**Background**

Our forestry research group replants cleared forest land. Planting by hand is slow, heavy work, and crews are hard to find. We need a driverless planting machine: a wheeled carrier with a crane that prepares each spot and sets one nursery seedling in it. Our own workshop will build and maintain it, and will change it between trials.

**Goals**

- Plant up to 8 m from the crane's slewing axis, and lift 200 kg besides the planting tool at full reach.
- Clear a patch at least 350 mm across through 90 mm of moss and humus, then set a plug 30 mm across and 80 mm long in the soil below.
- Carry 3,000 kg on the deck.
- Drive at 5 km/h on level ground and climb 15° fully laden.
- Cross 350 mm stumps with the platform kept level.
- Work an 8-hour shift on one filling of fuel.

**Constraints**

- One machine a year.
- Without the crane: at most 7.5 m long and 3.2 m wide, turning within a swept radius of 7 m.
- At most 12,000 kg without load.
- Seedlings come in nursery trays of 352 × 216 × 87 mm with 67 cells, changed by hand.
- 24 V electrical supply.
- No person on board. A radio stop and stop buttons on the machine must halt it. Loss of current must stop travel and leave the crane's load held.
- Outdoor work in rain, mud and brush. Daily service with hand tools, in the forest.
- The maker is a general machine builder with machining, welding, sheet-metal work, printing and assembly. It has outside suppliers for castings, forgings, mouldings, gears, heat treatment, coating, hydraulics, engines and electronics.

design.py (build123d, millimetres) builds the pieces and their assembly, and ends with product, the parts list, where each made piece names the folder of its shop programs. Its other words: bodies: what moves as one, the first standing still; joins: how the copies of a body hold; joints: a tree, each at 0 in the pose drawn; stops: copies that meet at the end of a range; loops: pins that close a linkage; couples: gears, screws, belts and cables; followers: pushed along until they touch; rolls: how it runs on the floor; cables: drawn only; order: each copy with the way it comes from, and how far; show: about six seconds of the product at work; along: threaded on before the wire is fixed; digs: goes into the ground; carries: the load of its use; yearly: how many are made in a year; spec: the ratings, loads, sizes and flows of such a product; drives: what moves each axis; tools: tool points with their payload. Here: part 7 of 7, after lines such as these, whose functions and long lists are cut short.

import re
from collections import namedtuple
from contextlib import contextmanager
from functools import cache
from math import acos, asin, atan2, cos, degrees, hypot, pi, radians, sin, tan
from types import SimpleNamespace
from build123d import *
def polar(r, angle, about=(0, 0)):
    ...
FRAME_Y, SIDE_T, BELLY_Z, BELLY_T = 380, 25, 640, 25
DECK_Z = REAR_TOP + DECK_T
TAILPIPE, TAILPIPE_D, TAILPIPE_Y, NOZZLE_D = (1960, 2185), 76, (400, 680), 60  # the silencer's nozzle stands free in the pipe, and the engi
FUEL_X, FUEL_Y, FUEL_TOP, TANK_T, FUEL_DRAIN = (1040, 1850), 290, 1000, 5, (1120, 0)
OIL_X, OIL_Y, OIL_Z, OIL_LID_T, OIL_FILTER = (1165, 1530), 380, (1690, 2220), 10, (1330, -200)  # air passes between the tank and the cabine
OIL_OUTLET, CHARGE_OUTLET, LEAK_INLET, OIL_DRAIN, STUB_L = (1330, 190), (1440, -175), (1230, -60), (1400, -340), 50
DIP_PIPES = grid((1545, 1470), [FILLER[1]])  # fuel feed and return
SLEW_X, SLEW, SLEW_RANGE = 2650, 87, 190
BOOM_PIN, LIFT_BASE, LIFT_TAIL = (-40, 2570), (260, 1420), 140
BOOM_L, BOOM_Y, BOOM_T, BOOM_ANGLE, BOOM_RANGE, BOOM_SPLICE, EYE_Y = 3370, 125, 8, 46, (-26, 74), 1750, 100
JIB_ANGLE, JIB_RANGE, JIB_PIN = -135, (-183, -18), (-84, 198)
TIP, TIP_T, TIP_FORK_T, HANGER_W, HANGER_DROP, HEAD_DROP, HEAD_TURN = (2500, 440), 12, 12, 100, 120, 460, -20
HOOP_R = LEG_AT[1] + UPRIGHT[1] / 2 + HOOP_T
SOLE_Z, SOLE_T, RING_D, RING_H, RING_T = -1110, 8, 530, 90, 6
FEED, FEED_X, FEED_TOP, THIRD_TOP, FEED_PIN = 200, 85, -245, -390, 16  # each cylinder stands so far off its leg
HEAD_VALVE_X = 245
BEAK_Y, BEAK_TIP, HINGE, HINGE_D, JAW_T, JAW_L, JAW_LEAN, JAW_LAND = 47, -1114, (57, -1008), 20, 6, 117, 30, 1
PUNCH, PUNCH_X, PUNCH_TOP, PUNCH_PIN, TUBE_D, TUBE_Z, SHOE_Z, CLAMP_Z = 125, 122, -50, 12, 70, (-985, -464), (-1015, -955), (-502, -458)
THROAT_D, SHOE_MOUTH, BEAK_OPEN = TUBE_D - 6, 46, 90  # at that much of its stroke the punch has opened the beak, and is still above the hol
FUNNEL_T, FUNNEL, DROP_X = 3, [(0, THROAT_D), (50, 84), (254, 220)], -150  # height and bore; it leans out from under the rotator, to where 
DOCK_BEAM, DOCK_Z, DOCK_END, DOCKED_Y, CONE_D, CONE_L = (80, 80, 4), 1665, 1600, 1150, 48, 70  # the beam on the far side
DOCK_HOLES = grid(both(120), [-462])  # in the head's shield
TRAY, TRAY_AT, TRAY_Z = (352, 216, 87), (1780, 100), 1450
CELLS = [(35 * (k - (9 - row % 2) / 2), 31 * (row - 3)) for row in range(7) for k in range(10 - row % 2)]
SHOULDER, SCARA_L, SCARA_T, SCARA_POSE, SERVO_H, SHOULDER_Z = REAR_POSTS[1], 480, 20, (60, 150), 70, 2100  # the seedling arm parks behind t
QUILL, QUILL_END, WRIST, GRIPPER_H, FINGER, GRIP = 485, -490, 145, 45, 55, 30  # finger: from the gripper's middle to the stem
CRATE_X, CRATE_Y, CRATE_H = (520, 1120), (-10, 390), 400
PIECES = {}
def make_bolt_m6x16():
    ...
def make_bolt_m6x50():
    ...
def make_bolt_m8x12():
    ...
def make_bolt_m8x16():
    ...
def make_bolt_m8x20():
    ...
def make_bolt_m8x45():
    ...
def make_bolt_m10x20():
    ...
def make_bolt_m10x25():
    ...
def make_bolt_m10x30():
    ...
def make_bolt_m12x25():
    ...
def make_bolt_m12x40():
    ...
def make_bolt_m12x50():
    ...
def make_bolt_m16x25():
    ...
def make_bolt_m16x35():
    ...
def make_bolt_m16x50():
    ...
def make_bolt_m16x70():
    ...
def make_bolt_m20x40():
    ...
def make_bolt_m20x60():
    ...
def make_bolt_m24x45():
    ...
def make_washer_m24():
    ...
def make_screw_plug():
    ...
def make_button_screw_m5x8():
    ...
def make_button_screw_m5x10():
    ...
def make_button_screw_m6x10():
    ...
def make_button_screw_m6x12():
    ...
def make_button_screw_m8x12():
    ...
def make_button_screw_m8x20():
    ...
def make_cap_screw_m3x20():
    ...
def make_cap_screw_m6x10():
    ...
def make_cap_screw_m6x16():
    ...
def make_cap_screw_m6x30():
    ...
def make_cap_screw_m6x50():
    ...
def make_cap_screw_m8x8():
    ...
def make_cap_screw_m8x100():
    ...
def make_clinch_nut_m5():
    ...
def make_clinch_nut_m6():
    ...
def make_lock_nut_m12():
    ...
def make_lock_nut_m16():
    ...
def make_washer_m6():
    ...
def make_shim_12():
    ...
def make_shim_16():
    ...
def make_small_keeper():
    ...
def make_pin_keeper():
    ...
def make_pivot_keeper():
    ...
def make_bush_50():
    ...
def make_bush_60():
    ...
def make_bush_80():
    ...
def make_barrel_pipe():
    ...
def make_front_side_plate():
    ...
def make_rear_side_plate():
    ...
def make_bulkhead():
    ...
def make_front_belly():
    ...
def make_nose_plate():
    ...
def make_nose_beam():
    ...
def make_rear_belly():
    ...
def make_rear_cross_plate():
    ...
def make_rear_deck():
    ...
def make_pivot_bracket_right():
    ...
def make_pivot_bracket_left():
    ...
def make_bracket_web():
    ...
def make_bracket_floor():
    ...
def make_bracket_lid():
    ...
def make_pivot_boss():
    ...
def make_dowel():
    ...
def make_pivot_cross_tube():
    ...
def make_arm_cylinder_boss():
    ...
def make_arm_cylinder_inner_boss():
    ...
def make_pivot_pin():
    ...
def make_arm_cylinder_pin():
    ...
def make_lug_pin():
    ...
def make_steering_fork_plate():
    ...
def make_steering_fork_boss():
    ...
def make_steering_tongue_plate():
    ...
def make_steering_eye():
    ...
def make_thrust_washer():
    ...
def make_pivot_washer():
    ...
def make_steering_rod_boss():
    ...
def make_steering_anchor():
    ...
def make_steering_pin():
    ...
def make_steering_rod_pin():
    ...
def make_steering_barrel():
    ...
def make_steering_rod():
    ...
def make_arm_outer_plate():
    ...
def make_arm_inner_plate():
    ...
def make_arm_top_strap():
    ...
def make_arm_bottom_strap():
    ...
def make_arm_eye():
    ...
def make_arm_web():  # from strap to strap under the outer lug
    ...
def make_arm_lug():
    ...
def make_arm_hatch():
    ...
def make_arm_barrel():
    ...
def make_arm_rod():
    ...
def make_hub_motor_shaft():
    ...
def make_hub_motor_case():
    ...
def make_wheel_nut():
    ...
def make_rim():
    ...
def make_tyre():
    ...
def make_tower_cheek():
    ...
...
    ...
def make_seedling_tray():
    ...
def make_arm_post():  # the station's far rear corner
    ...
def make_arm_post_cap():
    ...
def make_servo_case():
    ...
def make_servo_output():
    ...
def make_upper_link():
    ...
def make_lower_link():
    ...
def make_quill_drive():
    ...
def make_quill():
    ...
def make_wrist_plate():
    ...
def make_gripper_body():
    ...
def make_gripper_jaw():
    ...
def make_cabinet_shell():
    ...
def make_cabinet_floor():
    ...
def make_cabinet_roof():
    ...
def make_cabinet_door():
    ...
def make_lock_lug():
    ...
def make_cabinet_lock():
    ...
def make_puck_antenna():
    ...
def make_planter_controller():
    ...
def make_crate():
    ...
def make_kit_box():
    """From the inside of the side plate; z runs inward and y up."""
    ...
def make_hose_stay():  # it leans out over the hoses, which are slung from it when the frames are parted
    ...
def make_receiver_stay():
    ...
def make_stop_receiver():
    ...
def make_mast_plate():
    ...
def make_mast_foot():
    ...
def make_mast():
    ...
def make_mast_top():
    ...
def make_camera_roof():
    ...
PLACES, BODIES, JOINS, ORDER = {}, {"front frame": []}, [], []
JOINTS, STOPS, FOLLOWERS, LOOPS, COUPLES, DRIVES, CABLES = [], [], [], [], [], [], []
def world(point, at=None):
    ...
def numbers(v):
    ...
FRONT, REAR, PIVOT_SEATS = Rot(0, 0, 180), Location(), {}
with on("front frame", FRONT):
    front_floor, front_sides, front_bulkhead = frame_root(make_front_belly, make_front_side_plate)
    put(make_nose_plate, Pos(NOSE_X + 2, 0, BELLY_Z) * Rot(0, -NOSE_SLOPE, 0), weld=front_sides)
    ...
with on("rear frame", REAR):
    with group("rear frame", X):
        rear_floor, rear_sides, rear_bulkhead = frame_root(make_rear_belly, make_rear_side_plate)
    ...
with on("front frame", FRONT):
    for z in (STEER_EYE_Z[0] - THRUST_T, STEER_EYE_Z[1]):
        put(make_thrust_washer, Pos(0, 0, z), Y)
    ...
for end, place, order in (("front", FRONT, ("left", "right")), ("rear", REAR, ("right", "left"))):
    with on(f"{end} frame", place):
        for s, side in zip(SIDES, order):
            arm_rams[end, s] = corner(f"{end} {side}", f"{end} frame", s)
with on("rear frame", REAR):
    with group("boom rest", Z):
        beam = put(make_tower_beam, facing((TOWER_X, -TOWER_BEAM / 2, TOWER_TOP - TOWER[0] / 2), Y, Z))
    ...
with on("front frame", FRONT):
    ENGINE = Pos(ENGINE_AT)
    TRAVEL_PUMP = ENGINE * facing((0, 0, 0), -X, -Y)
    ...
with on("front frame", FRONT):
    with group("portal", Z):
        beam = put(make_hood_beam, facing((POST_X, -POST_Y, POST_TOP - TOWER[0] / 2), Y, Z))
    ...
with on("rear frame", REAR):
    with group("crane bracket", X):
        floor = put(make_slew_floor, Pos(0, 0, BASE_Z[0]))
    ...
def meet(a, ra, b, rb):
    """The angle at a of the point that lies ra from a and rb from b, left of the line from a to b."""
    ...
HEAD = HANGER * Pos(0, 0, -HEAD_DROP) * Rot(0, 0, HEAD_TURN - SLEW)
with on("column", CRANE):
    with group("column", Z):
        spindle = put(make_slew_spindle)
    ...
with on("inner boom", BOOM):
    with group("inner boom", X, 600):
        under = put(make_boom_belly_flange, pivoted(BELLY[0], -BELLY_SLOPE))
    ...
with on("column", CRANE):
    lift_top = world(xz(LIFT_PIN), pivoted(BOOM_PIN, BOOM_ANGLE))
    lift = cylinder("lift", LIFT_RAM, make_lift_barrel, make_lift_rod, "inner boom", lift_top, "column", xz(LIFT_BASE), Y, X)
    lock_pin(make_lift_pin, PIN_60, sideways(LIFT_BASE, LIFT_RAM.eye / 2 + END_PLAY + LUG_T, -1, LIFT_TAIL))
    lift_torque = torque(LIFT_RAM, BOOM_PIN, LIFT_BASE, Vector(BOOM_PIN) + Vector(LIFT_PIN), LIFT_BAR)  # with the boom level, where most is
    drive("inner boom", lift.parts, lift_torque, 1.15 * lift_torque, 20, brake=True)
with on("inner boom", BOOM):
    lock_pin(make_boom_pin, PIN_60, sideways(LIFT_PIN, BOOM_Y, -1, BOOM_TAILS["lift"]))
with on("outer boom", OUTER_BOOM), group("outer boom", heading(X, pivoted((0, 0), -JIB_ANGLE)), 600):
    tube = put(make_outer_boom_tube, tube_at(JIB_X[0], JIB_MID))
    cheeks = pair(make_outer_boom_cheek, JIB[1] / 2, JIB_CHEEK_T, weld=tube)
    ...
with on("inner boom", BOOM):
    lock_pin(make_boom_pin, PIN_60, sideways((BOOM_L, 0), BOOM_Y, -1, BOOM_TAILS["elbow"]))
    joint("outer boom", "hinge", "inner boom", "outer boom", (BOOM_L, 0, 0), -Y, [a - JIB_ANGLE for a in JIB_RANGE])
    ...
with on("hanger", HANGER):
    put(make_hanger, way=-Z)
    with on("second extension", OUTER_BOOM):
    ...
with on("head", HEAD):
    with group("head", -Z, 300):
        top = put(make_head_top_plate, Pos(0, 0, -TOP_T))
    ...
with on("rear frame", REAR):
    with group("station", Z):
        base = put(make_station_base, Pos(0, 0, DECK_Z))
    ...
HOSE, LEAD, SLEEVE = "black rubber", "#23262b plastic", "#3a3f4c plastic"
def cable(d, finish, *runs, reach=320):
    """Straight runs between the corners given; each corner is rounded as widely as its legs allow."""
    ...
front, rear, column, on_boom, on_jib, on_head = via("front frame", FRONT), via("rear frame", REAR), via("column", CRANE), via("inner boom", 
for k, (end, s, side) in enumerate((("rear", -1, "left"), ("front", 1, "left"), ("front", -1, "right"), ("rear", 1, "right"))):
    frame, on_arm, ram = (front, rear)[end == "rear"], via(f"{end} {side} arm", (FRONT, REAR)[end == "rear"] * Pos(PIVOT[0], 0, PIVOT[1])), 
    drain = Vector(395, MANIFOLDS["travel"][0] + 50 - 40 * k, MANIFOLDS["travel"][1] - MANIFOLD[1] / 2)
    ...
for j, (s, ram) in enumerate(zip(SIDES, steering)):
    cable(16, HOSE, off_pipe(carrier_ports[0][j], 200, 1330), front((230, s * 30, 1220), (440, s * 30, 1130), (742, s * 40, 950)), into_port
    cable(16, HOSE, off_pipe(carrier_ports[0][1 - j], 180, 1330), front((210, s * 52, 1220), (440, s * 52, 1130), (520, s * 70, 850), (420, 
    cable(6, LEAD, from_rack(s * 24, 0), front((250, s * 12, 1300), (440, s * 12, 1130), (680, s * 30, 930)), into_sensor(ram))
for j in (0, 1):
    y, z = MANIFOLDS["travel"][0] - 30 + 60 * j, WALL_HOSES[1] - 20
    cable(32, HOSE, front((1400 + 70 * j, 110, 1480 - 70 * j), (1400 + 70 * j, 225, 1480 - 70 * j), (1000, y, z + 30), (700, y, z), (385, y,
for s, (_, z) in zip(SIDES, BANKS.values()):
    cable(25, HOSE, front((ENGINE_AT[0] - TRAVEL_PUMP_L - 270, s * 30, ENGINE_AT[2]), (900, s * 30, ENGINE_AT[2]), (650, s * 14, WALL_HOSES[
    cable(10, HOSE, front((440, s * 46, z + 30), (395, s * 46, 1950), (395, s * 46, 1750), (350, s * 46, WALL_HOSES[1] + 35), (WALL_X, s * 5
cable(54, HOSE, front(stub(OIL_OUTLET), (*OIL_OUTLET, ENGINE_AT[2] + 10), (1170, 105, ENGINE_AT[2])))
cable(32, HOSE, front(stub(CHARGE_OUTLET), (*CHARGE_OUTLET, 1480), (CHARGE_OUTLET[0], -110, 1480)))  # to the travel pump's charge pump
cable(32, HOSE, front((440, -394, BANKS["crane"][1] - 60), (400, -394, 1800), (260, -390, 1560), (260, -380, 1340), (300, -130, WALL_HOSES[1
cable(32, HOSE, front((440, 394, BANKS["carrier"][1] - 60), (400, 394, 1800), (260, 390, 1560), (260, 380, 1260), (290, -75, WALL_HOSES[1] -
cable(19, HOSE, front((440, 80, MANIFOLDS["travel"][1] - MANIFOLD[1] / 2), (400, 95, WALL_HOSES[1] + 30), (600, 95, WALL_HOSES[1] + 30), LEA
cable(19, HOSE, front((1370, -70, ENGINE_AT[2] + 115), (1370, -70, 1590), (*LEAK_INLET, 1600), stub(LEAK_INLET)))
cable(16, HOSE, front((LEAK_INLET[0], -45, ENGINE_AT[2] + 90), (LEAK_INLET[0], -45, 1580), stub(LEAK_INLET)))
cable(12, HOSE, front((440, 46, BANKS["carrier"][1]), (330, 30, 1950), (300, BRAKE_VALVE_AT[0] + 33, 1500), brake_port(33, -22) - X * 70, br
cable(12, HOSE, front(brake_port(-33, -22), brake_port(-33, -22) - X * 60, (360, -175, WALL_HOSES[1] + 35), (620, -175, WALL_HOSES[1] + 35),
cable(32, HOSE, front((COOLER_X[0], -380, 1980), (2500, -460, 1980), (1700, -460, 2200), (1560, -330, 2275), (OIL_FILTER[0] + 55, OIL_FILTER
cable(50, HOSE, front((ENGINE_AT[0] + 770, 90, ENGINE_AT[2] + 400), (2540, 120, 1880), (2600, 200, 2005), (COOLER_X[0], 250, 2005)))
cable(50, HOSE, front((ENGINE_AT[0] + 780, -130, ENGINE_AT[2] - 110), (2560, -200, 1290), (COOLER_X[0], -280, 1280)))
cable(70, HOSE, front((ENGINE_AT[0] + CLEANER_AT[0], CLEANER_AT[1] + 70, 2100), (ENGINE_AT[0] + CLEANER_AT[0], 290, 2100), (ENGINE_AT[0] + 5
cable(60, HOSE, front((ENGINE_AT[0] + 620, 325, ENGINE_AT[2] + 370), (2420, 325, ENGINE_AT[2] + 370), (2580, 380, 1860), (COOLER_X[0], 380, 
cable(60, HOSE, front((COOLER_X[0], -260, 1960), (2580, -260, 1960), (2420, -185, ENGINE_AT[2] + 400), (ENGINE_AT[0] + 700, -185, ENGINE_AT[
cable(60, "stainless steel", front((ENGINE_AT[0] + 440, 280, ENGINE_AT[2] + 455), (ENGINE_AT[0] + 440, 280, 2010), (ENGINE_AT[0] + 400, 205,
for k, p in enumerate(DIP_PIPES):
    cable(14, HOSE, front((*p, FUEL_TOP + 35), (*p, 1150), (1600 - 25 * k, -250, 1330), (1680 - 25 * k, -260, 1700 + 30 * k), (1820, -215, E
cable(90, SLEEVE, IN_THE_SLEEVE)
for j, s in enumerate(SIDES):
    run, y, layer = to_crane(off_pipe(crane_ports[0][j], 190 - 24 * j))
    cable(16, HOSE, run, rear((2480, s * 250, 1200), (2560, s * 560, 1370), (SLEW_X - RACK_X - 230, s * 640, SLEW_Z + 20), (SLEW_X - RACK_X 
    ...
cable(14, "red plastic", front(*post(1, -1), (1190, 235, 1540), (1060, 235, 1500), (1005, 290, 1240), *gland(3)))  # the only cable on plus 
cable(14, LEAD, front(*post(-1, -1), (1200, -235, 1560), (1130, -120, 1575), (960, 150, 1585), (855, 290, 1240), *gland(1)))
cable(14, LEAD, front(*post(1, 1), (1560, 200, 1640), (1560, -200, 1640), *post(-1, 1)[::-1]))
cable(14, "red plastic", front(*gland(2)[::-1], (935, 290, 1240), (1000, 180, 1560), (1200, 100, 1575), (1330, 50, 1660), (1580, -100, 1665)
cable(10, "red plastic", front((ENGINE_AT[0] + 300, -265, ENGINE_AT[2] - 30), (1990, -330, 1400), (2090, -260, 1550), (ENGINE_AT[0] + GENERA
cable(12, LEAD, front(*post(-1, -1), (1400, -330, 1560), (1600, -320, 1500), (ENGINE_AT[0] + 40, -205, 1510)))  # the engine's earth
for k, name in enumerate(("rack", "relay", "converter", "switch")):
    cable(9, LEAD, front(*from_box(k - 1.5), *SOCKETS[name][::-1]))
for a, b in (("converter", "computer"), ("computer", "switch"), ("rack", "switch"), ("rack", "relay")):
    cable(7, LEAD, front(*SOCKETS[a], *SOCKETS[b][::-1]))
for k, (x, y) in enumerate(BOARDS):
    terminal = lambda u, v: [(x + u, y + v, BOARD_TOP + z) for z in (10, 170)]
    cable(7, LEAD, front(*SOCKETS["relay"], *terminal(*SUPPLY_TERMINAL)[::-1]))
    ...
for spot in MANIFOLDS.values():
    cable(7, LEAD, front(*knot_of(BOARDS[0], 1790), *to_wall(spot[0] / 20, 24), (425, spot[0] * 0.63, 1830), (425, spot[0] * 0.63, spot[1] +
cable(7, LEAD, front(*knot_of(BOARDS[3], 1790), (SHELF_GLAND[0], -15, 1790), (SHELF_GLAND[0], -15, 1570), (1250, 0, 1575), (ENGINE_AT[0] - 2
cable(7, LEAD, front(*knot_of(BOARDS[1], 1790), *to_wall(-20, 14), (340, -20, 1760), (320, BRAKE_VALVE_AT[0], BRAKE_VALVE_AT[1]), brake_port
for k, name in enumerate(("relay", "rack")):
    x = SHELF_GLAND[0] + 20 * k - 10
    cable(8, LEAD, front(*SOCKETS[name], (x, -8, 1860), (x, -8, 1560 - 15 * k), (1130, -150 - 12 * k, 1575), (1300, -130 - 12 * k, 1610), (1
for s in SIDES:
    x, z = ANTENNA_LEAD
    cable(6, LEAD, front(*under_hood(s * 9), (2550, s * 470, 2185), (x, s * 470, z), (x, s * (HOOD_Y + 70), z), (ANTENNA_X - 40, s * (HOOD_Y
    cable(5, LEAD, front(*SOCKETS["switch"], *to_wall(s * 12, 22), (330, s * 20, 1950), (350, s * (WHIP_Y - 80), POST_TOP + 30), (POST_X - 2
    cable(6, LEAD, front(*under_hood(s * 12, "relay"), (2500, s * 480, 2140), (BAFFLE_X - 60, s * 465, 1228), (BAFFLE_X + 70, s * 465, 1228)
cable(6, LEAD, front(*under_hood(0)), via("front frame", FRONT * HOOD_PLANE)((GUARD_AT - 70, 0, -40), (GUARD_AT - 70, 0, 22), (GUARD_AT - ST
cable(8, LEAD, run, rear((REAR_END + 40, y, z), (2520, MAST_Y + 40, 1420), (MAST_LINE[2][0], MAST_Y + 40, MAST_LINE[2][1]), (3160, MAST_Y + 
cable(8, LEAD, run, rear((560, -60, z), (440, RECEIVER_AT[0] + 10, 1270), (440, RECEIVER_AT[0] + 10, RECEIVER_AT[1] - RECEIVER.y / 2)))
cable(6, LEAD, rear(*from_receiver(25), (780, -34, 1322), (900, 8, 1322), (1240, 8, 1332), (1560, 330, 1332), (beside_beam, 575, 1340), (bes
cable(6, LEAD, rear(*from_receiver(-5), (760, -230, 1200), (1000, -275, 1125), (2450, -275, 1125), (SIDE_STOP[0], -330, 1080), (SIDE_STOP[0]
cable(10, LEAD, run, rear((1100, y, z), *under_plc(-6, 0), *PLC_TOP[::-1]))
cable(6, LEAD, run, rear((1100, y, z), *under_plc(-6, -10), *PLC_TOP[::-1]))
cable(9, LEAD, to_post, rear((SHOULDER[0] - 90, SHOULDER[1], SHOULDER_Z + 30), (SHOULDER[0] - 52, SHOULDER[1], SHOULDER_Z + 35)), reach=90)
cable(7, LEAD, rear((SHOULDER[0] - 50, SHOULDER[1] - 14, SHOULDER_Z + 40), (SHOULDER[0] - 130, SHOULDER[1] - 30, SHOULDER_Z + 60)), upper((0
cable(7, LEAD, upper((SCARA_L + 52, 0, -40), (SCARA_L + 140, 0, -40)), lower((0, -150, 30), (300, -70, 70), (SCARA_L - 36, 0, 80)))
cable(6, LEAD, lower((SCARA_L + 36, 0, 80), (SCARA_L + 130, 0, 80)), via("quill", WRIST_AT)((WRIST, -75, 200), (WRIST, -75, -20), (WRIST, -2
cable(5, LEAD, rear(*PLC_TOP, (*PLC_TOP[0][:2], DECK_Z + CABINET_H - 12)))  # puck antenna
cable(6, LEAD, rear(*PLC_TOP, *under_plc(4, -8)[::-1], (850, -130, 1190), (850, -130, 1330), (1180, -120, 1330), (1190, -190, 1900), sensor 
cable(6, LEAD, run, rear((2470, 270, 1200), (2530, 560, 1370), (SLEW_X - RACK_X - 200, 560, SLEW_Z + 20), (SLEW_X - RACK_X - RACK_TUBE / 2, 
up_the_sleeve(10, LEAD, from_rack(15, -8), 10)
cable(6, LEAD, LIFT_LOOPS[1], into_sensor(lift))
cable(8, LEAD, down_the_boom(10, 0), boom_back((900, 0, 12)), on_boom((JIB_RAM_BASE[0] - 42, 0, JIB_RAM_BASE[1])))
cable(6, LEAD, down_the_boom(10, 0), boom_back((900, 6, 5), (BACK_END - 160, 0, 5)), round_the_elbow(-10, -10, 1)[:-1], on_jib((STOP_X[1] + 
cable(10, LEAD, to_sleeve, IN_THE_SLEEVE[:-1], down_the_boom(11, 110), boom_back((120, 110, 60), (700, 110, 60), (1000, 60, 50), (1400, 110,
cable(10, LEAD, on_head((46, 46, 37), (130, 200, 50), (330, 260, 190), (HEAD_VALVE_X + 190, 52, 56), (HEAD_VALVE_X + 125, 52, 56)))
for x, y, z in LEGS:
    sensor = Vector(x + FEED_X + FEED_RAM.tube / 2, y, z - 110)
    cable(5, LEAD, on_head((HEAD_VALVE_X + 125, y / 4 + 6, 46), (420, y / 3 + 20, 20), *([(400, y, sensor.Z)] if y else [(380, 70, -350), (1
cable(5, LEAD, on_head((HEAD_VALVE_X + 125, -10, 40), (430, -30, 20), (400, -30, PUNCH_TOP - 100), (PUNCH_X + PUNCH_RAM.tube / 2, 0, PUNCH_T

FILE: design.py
cable(6, LEAD, on_head((HEAD_VALVE_X + 125, 0, 56), (420, 60, 40), (330, HOOP_R + 62, -120), *(world((x, 0, 62), HEAD_CAMERA) for x in (-100, -28))))

# the crate's strap
x = CRATE_X[1] - 170
cable(8, "#2f6b3c plastic", rear((x, CRATE_Y[0] - 8, DECK_Z), (x, CRATE_Y[0] - 8, DECK_Z + CRATE_H + 12), (x, CRATE_Y[1] + 8, DECK_Z + CRATE_H + 12), (x, CRATE_Y[1] + 8, DECK_Z)), reach=24)


# ---------------------------------------------------------------- one planting cycle
def crane_pose(slew, out, height, telescope=0):
    """Brings the rotator's flange to a distance from the slew axis and a height, with the head hanging plumb."""
    jib, tip = (TIP[0] + 2 * telescope, TIP[1]), (out, height + HEAD_DROP)
    boom = meet(BOOM_PIN, BOOM_L, tip, hypot(*jib))
    elbow = polar(BOOM_L, boom, BOOM_PIN)
    way = degrees(atan2(tip[1] - elbow[1], tip[0] - elbow[0]) - atan2(jib[1], jib[0]))
    moves = {"slew": slew - SLEW, "inner boom": boom - BOOM_ANGLE, "outer boom": way - boom - JIB_ANGLE, "telescope": telescope, "tip swing": BOOM_ANGLE + JIB_ANGLE - way}
    return {name: round(value, 2) for name, value in moves.items()}


def arm_pose(shoulder, elbow):
    return {"seedling shoulder": shoulder - SCARA_POSE[0], "seedling elbow": elbow - SCARA_POSE[1]}


def fingers_at(spot):
    """The shoulder's and the elbow's angle that bring the fingers there."""
    back = meet(spot, FOREARM, SHOULDER, SCARA_L)
    x, y = polar(FOREARM, back, spot)
    shoulder = degrees(atan2(y - SHOULDER[1], x - SHOULDER[0]))
    return round(shoulder, 2), round((back + 180 - shoulder) % 360, 2)


def at_the_dock(off):
    """The head's shield faces the dock's beam, so far off it."""
    x = DOCKED_X + off - SLEW_X
    slew = degrees(atan2(DOCKED_Y, x))
    return {**crane_pose(slew, hypot(x, DOCKED_Y), DOCKED_Z), "rotator": round(SLEW - slew - HEAD_TURN, 2)}


def wheels_up(*angles):
    return dict(zip(("front left arm", "front right arm", "rear left arm", "rear right arm"), angles))


HUMUS = 220
SPOT, ON_GROUND, FOREARM, FOLDED = (15, 5200), HUMUS + SOLE_T - SOLE_Z + 2, SCARA_L + WRIST + FINGER, 157
DOCKED_X, DOCKED_Z = DOCK_FACE + 1 - SHIELD_X, DOCK_Z - DOCK_HOLES[0][1]  # the plug passes over the head's hoop, and nothing stands over the shoot
PICK, HAND_OVER = fingers_at((TRAY_AT[0] + CELLS[57][0], TRAY_AT[1] + CELLS[57][1])), fingers_at((DOCKED_X + DROP_X, DOCKED_Y))
CYCLE = [
    (1.2, {"roll": 2000, "steering": 22, **wheels_up(12, 0, 0, 0), "seedling lift": QUILL}),
    (1.2, {"roll": 4000, "steering": 0, **wheels_up(0, 8, 12, 0), **arm_pose(PICK[0], FOLDED), "seedling grip": GRIP}),
    (0.3, arm_pose(*PICK)),
    (0.5, {**wheels_up(0, 0, 0, 8), "seedling lift": 0}),
    (0.2, {"seedling grip": 2}),
    (0.5, {**wheels_up(0, 0, 0, 0), "seedling lift": QUILL, **arm_pose(PICK[0], FOLDED)}),
    (1.0, at_the_dock(130)),
    (0.5, {**at_the_dock(0), **arm_pose(HAND_OVER[0], FOLDED)}),  # the cones enter the shield
    (0.5, arm_pose(*HAND_OVER)),
    (0.2, {"seedling grip": GRIP}),
    (0.4, arm_pose(HAND_OVER[0], FOLDED)),
    (0.4, {**at_the_dock(130), **arm_pose(*SCARA_POSE)}),
    (0.6, crane_pose(SLEW - 5, 2800, 2200)),
    (1.6, {**crane_pose(*SPOT, ON_GROUND + 700, 850), "rotator": 90}),
    (0.6, crane_pose(*SPOT, ON_GROUND, 850)),
    (1.2, {**crane_pose(*SPOT, ON_GROUND - FEED + 2, 850), "feed": FEED, "scarifier": 1080}),  # bare the spot and bore the hole
    (0.3, {"punch": BEAK_OPEN}),  # the beak opens, and the seedling drops
    (0.4, {**crane_pose(*SPOT, ON_GROUND - 48, 850), "feed": 50}),  # soil falls in round the plug
    (0.2, {**crane_pose(*SPOT, ON_GROUND - 103, 850), "feed": 105, "punch": PUNCH}),  # the shoe firms it
    (0.8, {**crane_pose(*SPOT, ON_GROUND + 700, 850), "feed": 0}),
    (0.3, {"punch": 0}),  # clear of the shoot, the beak shuts
]


FLOWS = [{"of": fluid, "bar": 0.1, "in": numbers(world(start, FRONT)), "out": numbers(world(end, FRONT)), "bore": bore} for fluid, start, end, bore in (
    ("diesel", (*DIP_PIPES[0], BELLY_Z + 65), (*DIP_PIPES[0], FUEL_TOP + 30), 6),
    ("oil", (*OIL_FILTER, OIL_Z[1] - 320), (*OIL_OUTLET, OIL_Z[0] - 45), 50),
    ("exhaust gas", (TAILPIPE[0], TAILPIPE_Y[0] + 20, TAILPIPE[1]), (TAILPIPE[0], TAILPIPE_Y[1] - 5, TAILPIPE[1]), 50))]  # through made pieces; the rest is in hoses and bought units


def copies(make):
    return [place * make() for place in PLACES[make]]


if __name__ == "__main__":
    assembly = Compound(children=[
        *copies(make_front_belly),  # Front belly
        *copies(make_front_side_plate),  # Front side plate
        *copies(make_bulkhead),  # Bulkhead
        *copies(make_pivot_boss),  # Pivot boss
        *copies(make_pivot_cross_tube),  # Pivot cross tube
        *copies(make_arm_cylinder_inner_boss),  # Arm cylinder inner boss
        *copies(make_bracket_web),  # Bracket web
        *copies(make_bracket_floor),  # Bracket floor
        *copies(make_bracket_lid),  # Bracket lid
        *copies(make_pivot_bracket_right),  # Pivot bracket right
        *copies(make_arm_cylinder_boss),  # Arm cylinder boss
        *copies(make_pivot_bracket_left),  # Pivot bracket left
        *copies(make_nose_plate),  # Nose plate
        *copies(make_nose_beam),  # Nose beam
        *copies(make_steering_fork_plate),  # Steering fork plate
        *copies(make_steering_fork_boss),  # Steering fork boss
        *copies(make_steering_anchor),  # Steering anchor
        *copies(make_fuel_tank_shell),  # Fuel tank shell
        *copies(make_fuel_tank_end),  # Fuel tank end
        *copies(make_fuel_dip_pipe),  # Fuel dip pipe
        *copies(make_engine_deck),  # Engine deck
        *copies(make_hood_rail),  # Hood rail
        *copies(make_battery_tray),  # Battery tray
        *copies(make_filler_neck),  # Filler neck
        *copies(make_filler_cap),  # Filler cap
        *copies(make_screw_plug),  # Screw plug
        *copies(make_steering_barrel),  # Steering barrel
        *copies(make_steering_rod),  # Steering rod
        *copies(make_lug_pin),  # Lug pin
        *copies(make_pin_keeper),  # Pin keeper
        *copies(make_bolt_m16x35),  # Bolt M16x35
        *copies(make_bolt_m8x16),  # Bolt M8x16
        *copies(make_rear_belly),  # Rear belly
        *copies(make_rear_side_plate),  # Rear side plate

        *copies(make_rear_cross_plate),  # Rear cross plate
        *copies(make_rear_deck),  # Rear deck
        *copies(make_receiver_stay),  # Receiver stay
        *copies(make_hose_stay),  # Hose stay
        *copies(make_steering_tongue_plate),  # Steering tongue plate
        *copies(make_steering_rod_boss),  # Steering rod boss
        *copies(make_steering_eye),  # Steering eye
        *copies(make_bush_80),  # Bush 80
        *copies(make_grease_nipple),  # Grease nipple
        *copies(make_thrust_washer),  # Thrust washer
        *copies(make_steering_pin),  # Steering pin
        *copies(make_pivot_keeper),  # Pivot keeper
        *copies(make_bolt_m10x20),  # Bolt M10x20
        *copies(make_steering_rod_pin),  # Steering rod pin
        *copies(make_arm_barrel),  # Arm barrel
        *copies(make_arm_rod),  # Arm rod
        *copies(make_arm_cylinder_pin),  # Arm cylinder pin
        *copies(make_dowel),  # Dowel
        *copies(make_pivot_washer),  # Pivot washer
        *copies(make_arm_outer_plate),  # Arm outer plate
        *copies(make_arm_top_strap),  # Arm top strap
        *copies(make_arm_bottom_strap),  # Arm bottom strap
        *copies(make_arm_web),  # Arm web
        *copies(make_arm_inner_plate),  # Arm inner plate
        *copies(make_arm_eye),  # Arm eye
        *copies(make_arm_lug),  # Arm lug
        *copies(make_hub_motor_shaft),  # Hub motor shaft
        *copies(make_hub_motor_case),  # Hub motor case
        *copies(make_bolt_m20x60),  # Bolt M20x60
        *copies(make_arm_hatch),  # Arm hatch
        *copies(make_button_screw_m8x12),  # Button screw M8x12
        *copies(make_pivot_pin),  # Pivot pin
        *copies(make_rim),  # Rim
        *copies(make_tyre),  # Tyre
        *copies(make_wheel_nut),  # Wheel nut
        *copies(make_tower_beam),  # Tower beam
        *copies(make_tower_leg),  # Tower leg
        *copies(make_tower_cheek),  # Tower cheek
        *copies(make_boom_rest_pad),  # Boom rest pad
        *copies(make_washer_m6),  # Washer M6
        *copies(make_bolt_m6x50),  # Bolt M6x50
        *copies(make_bolt_m12x25),  # Bolt M12x25
        *copies(make_engine_mount),  # Engine mount
        *copies(make_lock_nut_m16),  # Lock nut M16
        *copies(make_engine),  # Engine
        *copies(make_travel_pump),  # Travel pump
        *copies(make_bolt_m12x40),  # Bolt M12x40
        *copies(make_work_pump),  # Work pump
        *copies(make_generator),  # Generator
        *copies(make_fan_belt),  # Fan belt
        *copies(make_bolt_m10x30),  # Bolt M10x30
        *copies(make_silencer),  # Silencer
        *copies(make_bolt_m10x25),  # Bolt M10x25
        *copies(make_air_cleaner),  # Air cleaner
        *copies(make_cooler),  # Cooler
        *copies(make_battery),  # Battery
        *copies(make_battery_strap),  # Battery strap
        *copies(make_bolt_m8x12),  # Bolt M8x12
        *copies(make_hood_beam),  # Hood beam
        *copies(make_hood_post),  # Hood post
        *copies(make_valve_wall),  # Valve wall
        *copies(make_cabinet_shelf),  # Cabinet shelf
        *copies(make_junction_box_plate),  # Junction box plate
        *copies(make_firewall),  # Firewall
        *copies(make_oil_tank_floor),  # Oil tank floor
        *copies(make_oil_tank_shell),  # Oil tank shell
        *copies(make_oil_tank_back),  # Oil tank back
        *copies(make_suction_stub),  # Suction stub
        *copies(make_small_stub),  # Small stub
        *copies(make_drain_socket),  # Drain socket
        *copies(make_oil_tank_lid),  # Oil tank lid
        *copies(make_oil_tank_leg),  # Oil tank leg
        *copies(make_oil_tank_foot),  # Oil tank foot
        *copies(make_large_grommet),  # Large grommet
        *copies(make_medium_grommet),  # Medium grommet
        *copies(make_return_filter),  # Return filter
        *copies(make_bolt_m8x20),  # Bolt M8x20
        *copies(make_valve_bank),  # Valve bank
        *copies(make_manifold),  # Manifold
        *copies(make_inner_valve_pipe),  # Inner valve pipe
        *copies(make_pipe_union),  # Pipe union
        *copies(make_outer_valve_pipe),  # Outer valve pipe
        *copies(make_brake_valve),  # Brake valve
        *copies(make_cap_screw_m6x10),  # Cap screw M6x10
        *copies(make_whip_antenna),  # Whip antenna
        *copies(make_junction_box),  # Junction box
        *copies(make_control_rack),  # Control rack
        *copies(make_vision_computer),  # Vision computer
        *copies(make_network_switch),  # Network switch
        *copies(make_safety_relay),  # Safety relay
        *copies(make_converter),  # Converter
        *copies(make_board_spacer),  # Board spacer
        *copies(make_valve_driver_board),  # Valve driver board
        *copies(make_cap_screw_m3x20),  # Cap screw M3x20
        *copies(make_cabinet_seal),  # Cabinet seal
        *copies(make_cabinet_cover),  # Cabinet cover
        *copies(make_button_screw_m6x10),  # Button screw M6x10
        *copies(make_hood_top),  # Hood top
        *copies(make_hood_side_left),  # Hood side left
        *copies(make_hood_side_right),  # Hood side right
        *copies(make_hood_front),  # Hood front
        *copies(make_hood_scoop),  # Hood scoop
        *copies(make_cooler_baffle),  # Cooler baffle
        *copies(make_antenna_bracket),  # Antenna bracket
        *copies(make_small_grommet),  # Small grommet
        *copies(make_clinch_nut_m5),  # Clinch nut M5
        *copies(make_side_vent),  # Side vent
        *copies(make_button_screw_m5x8),  # Button screw M5x8
        *copies(make_antenna),  # Antenna
        *copies(make_service_hatch),  # Service hatch
        *copies(make_stop_button),  # Stop button
        *copies(make_button_screw_m5x10),  # Button screw M5x10
        *copies(make_grille),  # Grille
        *copies(make_clinch_nut_m6),  # Clinch nut M6
        *copies(make_stereo_camera),  # Stereo camera
        *copies(make_camera_guard),  # Camera guard
        *copies(make_button_screw_m6x12),  # Button screw M6x12
        *copies(make_tailpipe),  # Tailpipe
        *copies(make_tailpipe_flange),  # Tailpipe flange
        *copies(make_slew_floor),  # Slew floor
        *copies(make_foot_seat),  # Foot seat
        *copies(make_slew_web),  # Slew web
        *copies(make_slew_top),  # Slew top
        *copies(make_neck_seat),  # Neck seat
        *copies(make_crane_bracket_right),  # Crane bracket right
        *copies(make_crane_bracket_left),  # Crane bracket left
        *copies(make_slew_doubler),  # Slew doubler
        *copies(make_slew_rear_web),  # Slew rear web
        *copies(make_crane_bracket_end),  # Crane bracket end
        *copies(make_foot_bush),  # Foot bush
        *copies(make_neck_bush),  # Neck bush
        *copies(make_crane_shim),  # Crane shim
        *copies(make_washer_m24),  # Washer M24
        *copies(make_bolt_m24x45),  # Bolt M24x45
        *copies(make_black_bolt),  # Black bolt
        *copies(make_hitch),  # Hitch
        *copies(make_slew_barrel),  # Slew barrel
        *copies(make_slew_rack),  # Slew rack
        *copies(make_bolt_m16x50),  # Bolt M16x50
        *copies(make_slew_guard),  # Slew guard
        *copies(make_bolt_m16x25),  # Bolt M16x25
        *copies(make_slew_spindle),  # Slew spindle
        *copies(make_column_collar),  # Column collar
        *copies(make_column_foot),  # Column foot
        *copies(make_column_shell),  # Column shell
        *copies(make_column_face),  # Column face
        *copies(make_column_cap),  # Column cap
        *copies(make_column_head_plate),  # Column head plate
        *copies(make_column_head_web),  # Column head web
        *copies(make_boom_eye),  # Boom eye
        *copies(make_lift_lug),  # Lift lug
        *copies(make_bush_60),  # Bush 60
        *copies(make_spindle_washer),  # Spindle washer
        *copies(make_bolt_m20x40),  # Bolt M20x40
        *copies(make_sump_gasket),  # Sump gasket
        *copies(make_slew_sump),  # Slew sump
        *copies(make_boom_belly_flange),  # Boom belly flange
        *copies(make_boom_root_side),  # Boom root side
        *copies(make_boom_tip_side),  # Boom tip side
        *copies(make_boom_throat_flange),  # Boom throat flange
        *copies(make_boom_diaphragm),  # Boom diaphragm
        *copies(make_boom_root_diaphragm),  # Boom root diaphragm
        *copies(make_boom_tip_doubler),  # Boom tip doubler
        *copies(make_boom_tip_diaphragm),  # Boom tip diaphragm
        *copies(make_boom_root_flange),  # Boom root flange
        *copies(make_boom_tip_flange),  # Boom tip flange
        *copies(make_boom_boss),  # Boom boss
        *copies(make_boom_cylinder_boss),  # Boom cylinder boss
        *copies(make_link_eye),  # Link eye
        *copies(make_bush_50),  # Bush 50
        *copies(make_pipe_clamp),  # Pipe clamp
        *copies(make_boom_pipe),  # Boom pipe
        *copies(make_cap_screw_m6x50),  # Cap screw M6x50
        *copies(make_boom_pin),  # Boom pin
        *copies(make_lift_barrel),  # Lift barrel
        *copies(make_lift_rod),  # Lift rod
        *copies(make_lift_pin),  # Lift pin
        *copies(make_outer_boom_tube),  # Outer boom tube
        *copies(make_outer_boom_cheek),  # Outer boom cheek
        *copies(make_boom_band),  # Boom band
        *copies(make_boom_stop),  # Boom stop
        *copies(make_middle_collar_end),  # Middle collar end
        *copies(make_middle_collar_half),  # Middle collar half
        *copies(make_hose_duct),  # Hose duct
        *copies(make_boom_stop_plate),  # Boom stop plate
        *copies(make_chain_anchor),  # Chain anchor
        *copies(make_chain_block),  # Chain block
        *copies(make_heel_boss),  # Heel boss
        *copies(make_telescope_base_boss),  # Telescope base boss
        *copies(make_first_extension),  # First extension
        *copies(make_collar_plate),  # Collar plate
        *copies(make_telescope_rod_boss),  # Telescope rod boss
        *copies(make_roller_boss),  # Roller boss
        *copies(make_tail_roller_ear),  # Tail roller ear
        *copies(make_hose_drum),  # Hose drum
        *copies(make_tail_roller_pin),  # Tail roller pin
        *copies(make_small_keeper),  # Small keeper
        *copies(make_cap_screw_m8x8),  # Cap screw M8x8
        *copies(make_tail_pad),  # Tail pad
        *copies(make_tail_shoe),  # Tail shoe
        *copies(make_second_extension),  # Second extension
        *copies(make_tip_plate),  # Tip plate
        *copies(make_tip_block),  # Tip block
        *copies(make_tip_fork_plate),  # Tip fork plate
        *copies(make_chain_bar),  # Chain bar
        *copies(make_chain_lug),  # Chain lug
        *copies(make_mouth_pad),  # Mouth pad
        *copies(make_chain_roller),  # Chain roller
        *copies(make_collar_pin),  # Collar pin
        *copies(make_bolt_m6x16),  # Bolt M6x16
        *copies(make_deep_mouth_pad),  # Deep mouth pad
        *copies(make_tail_cap),  # Tail cap
        *copies(make_telescope_barrel),  # Telescope barrel
        *copies(make_telescope_rod),  # Telescope rod
        *copies(make_barrel_pipe),  # Barrel pipe
        *copies(make_telescope_base_pin),  # Telescope base pin
        *copies(make_fork_link_eye),  # Fork link eye
        *copies(make_fork_link_plate),  # Fork link plate
        *copies(make_fork_link_nose),  # Fork link nose
        *copies(make_heel_pin),  # Heel pin
        *copies(make_outer_link),  # Outer link
        *copies(make_link_pin),  # Link pin
        *copies(make_boom_barrel),  # Boom barrel
        *copies(make_boom_rod),  # Boom rod
        *copies(make_boom_rod_eye),  # Boom rod eye
        *copies(make_boom_cylinder_pin),  # Boom cylinder pin
        *copies(make_rod_eye_pin),  # Rod eye pin
        *copies(make_hanger),  # Hanger
        *copies(make_tip_pin),  # Tip pin
        *copies(make_rotator_housing),  # Rotator housing
        *copies(make_rotator_shaft),  # Rotator shaft
        *copies(make_tip_cover),  # Tip cover
        *copies(make_head_top_plate),  # Head top plate
        *copies(make_punch_top_lug),  # Punch top lug
        *copies(make_yoke_cheek),  # Yoke cheek
        *copies(make_hoop_flange),  # Hoop flange
        *copies(make_head_upright),  # Head upright
        *copies(make_feed_top_lug),  # Feed top lug
        *copies(make_third_top_lug),  # Third top lug
        *copies(make_top_hoop),  # Top hoop
        *copies(make_deck_post),  # Deck post
        *copies(make_head_gear_deck),  # Head gear deck
        *copies(make_spindle_housing),  # Spindle housing
        *copies(make_housing_stay),  # Housing stay
        *copies(make_scarifier_spindle),  # Scarifier spindle
        *copies(make_spindle_gear),  # Spindle gear
        *copies(make_bolt_m8x45),  # Bolt M8x45
        *copies(make_bearing_outer_ring),  # Bearing outer ring
        *copies(make_bearing_inner_ring),  # Bearing inner ring
        *copies(make_spindle_circlip),  # Spindle circlip
        *copies(make_drive_motor),  # Drive motor
        *copies(make_drive_shaft),  # Drive shaft
        *copies(make_drive_pinion),  # Drive pinion
        *copies(make_pinion_washer),  # Pinion washer
        *copies(make_gear_case),  # Gear case
        *copies(make_shaft_seal),  # Shaft seal
        *copies(make_cap_screw_m8x100),  # Cap screw M8x100
        *copies(make_tube_guide),  # Tube guide
        *copies(make_seedling_tube),  # Seedling tube
        *copies(make_punch_shoe),  # Punch shoe
        *copies(make_funnel_collar),  # Funnel collar
        *copies(make_punch_lug),  # Punch lug
        *copies(make_funnel),  # Funnel
        *copies(make_punch_barrel),  # Punch barrel
        *copies(make_punch_rod),  # Punch rod
        *copies(make_shim_12),  # Shim 12
        *copies(make_bolt_m12x50),  # Bolt M12x50
        *copies(make_lock_nut_m12),  # Lock nut M12
        *copies(make_foot_sole),  # Foot sole
        *copies(make_foot_leg),  # Foot leg
        *copies(make_foot_ring),  # Foot ring
        *copies(make_middle_hoop),  # Middle hoop
        *copies(make_shield_spacer),  # Shield spacer
        *copies(make_head_shield),  # Head shield
        *copies(make_feed_foot_lug),  # Feed foot lug
        *copies(make_feed_barrel),  # Feed barrel
        *copies(make_feed_rod),  # Feed rod
        *copies(make_shim_16),  # Shim 16
        *copies(make_bolt_m16x70),  # Bolt M16x70
        *copies(make_scarifier_disc),  # Scarifier disc
        *copies(make_tool_hub),  # Tool hub
        *copies(make_scarifier_blade),  # Scarifier blade
        *copies(make_beak_cheek),  # Beak cheek
        *copies(make_hinge_axle),  # Hinge axle
        *copies(make_hinge_barrel),  # Hinge barrel
        *copies(make_beak_jaw),  # Beak jaw
        *copies(make_button_screw_m8x20),  # Button screw M8x20
        *copies(make_head_valve),  # Head valve
        *copies(make_head_camera),  # Head camera
        *copies(make_station_base),  # Station base
        *copies(make_station_post),  # Station post
        *copies(make_arm_post),  # Arm post
        *copies(make_station_strut),  # Station strut
        *copies(make_docking_shelf),  # Docking shelf
        *copies(make_lifting_ear),  # Lifting ear
        *copies(make_dock_beam),  # Dock beam
        *copies(make_dock_cone),  # Dock cone
        *copies(make_station_gusset),  # Station gusset
        *copies(make_station_rail),  # Station rail
        *copies(make_arm_post_cap),  # Arm post cap
        *copies(make_seedling_sensor),  # Seedling sensor
        *copies(make_rear_shield),  # Rear shield
        *copies(make_front_shield),  # Front shield
        *copies(make_dock_buffer),  # Dock buffer
        *copies(make_tray_holder),  # Tray holder
        *copies(make_seedling_tray),  # Seedling tray
        *copies(make_tray_clip),  # Tray clip
        *copies(make_thumb_screw),  # Thumb screw
        *copies(make_servo_case),  # Servo case
        *copies(make_servo_output),  # Servo output
        *copies(make_cap_screw_m6x16),  # Cap screw M6x16
        *copies(make_upper_link),  # Upper link
        *copies(make_cap_screw_m6x30),  # Cap screw M6x30
        *copies(make_lower_link),  # Lower link
        *copies(make_quill_drive),  # Quill drive
        *copies(make_quill),  # Quill
        *copies(make_wrist_plate),  # Wrist plate
        *copies(make_gripper_body),  # Gripper body
        *copies(make_gripper_jaw),  # Gripper jaw
        *copies(make_cabinet_shell),  # Cabinet shell
        *copies(make_cabinet_floor),  # Cabinet floor
        *copies(make_lock_lug),  # Lock lug
        *copies(make_cabinet_roof),  # Cabinet roof
        *copies(make_puck_antenna),  # Puck antenna
        *copies(make_planter_controller),  # Planter controller
        *copies(make_cabinet_door),  # Cabinet door
        *copies(make_cabinet_lock),  # Cabinet lock
        *copies(make_crate),  # Crate
        *copies(make_kit_box),  # Kit box
        *copies(make_stop_receiver),  # Stop receiver
        *copies(make_mast_plate),  # Mast plate
        *copies(make_mast_foot),  # Mast foot
        *copies(make_mast),  # Mast
        *copies(make_mast_top),  # Mast top
        *copies(make_camera_roof),  # Camera roof
    ])

product = {
    "name": "Autonomous forest planting machine",
    "yearly": 1,  # a research carrier, built in a local workshop
    "pieces": PIECES,
    "bodies": BODIES,
    "joins": JOINS,
    "joints": JOINTS,
    "loops": LOOPS,
    "couples": COUPLES,
    "stops": STOPS,
    "followers": FOLLOWERS,
    "drives": DRIVES,
    "rolls": {"along": [-1, 0, 0], "wheels": [[f"{name} wheel", f"Tyre-{k + 1}"] for k, name in enumerate(("front left", "front right", "rear right", "rear left"))]},
    "tools": [{"on": "Beak cheek-1", "at": numbers(world((0, 0, BEAK_TIP), HEAD)), "payload_kg": 200},  # what the crane lifts at full reach besides the head
              {"on": "Gripper body-1", "at": numbers(world((WRIST + FINGER, 0, -GRIPPER_H + 10), WRIST_AT)), "payload_kg": 0.3}],
    "carries": [{"on": ["Rear deck-1"], "newtons": 29400}],
    "digs": [*(name for name in BODIES["scarifier"] if name.startswith(("Scarifier", "Tool", "Beak", "Hinge", "Button"))), *TOOL_BOLTS, *BODIES["beak jaw 1"], *BODIES["beak jaw 2"], "Seedling tube-1", "Punch shoe-1"],

    # Oil: the diesel turns both pumps, each with its own suction hose and case drain. The travel pump feeds the hub motors through the travel manifold; the work
    # pump feeds the carrier bank (steering, four arms through the float manifold, trailer), the brake valve and the crane bank (slew, inner boom, outer boom,
    # telescope, rotator, head). Each bank has a load-sense line to the pump, and a return through the cooler and the filter.
    # Rails: 24 V 100 A from the generator and two batteries in series; all of it, the starter's too, passes the isolator and fuses of the junction box. 24 V 40 A
    # from there through the safety relay, which the radio stop and five buttons open; 19 V 8 A from the converter; 5 V from the computer's USB.
    # Switched rail: the engine's control unit (8 mm lead); four driver boards of 8 x 0.8 A, commanded by the rack (12 + 12 coils on the banks, 4 on the manifolds,
    # 2 on the travel pump, 1 on the brake valve; 9 and 7 mm leads); and the planter's controller (10 mm lead), which drives the head's 6 coils (10 mm lead along
    # the crane and through the rotator's slip ring), the three servo units with their brakes and encoders, and the gripper (9, 7 and 6 mm leads).
    # Without current the diesel stops, all spools centre, and the brake valve vents the brakes, which their springs put on.
    # To the rack: wheel speeds (8 mm lead to each motor); the positions of the arm, steering and slewing cylinders (6 mm leads) and of the lift, outer boom and
    # telescope cylinders (10 mm lead up the sleeve); the engine's bus, for start and speed (8 mm lead). To the planter's controller: rotator angle, feed and punch
    # positions, head pressure, head camera and seedling sensor. To the computer: both satellite antennas and both stereo cameras. Rack, computer and planter's
    # controller meet at the network switch, whose two whip antennas stand on the portal.
    "cables": CABLES,
    "order": ORDER,
    "show": [{"move": move, "seconds": seconds} for seconds, move in CYCLE],
    "spec": {"grams": 10_000_000, "volts": 24, "flows": FLOWS},
}
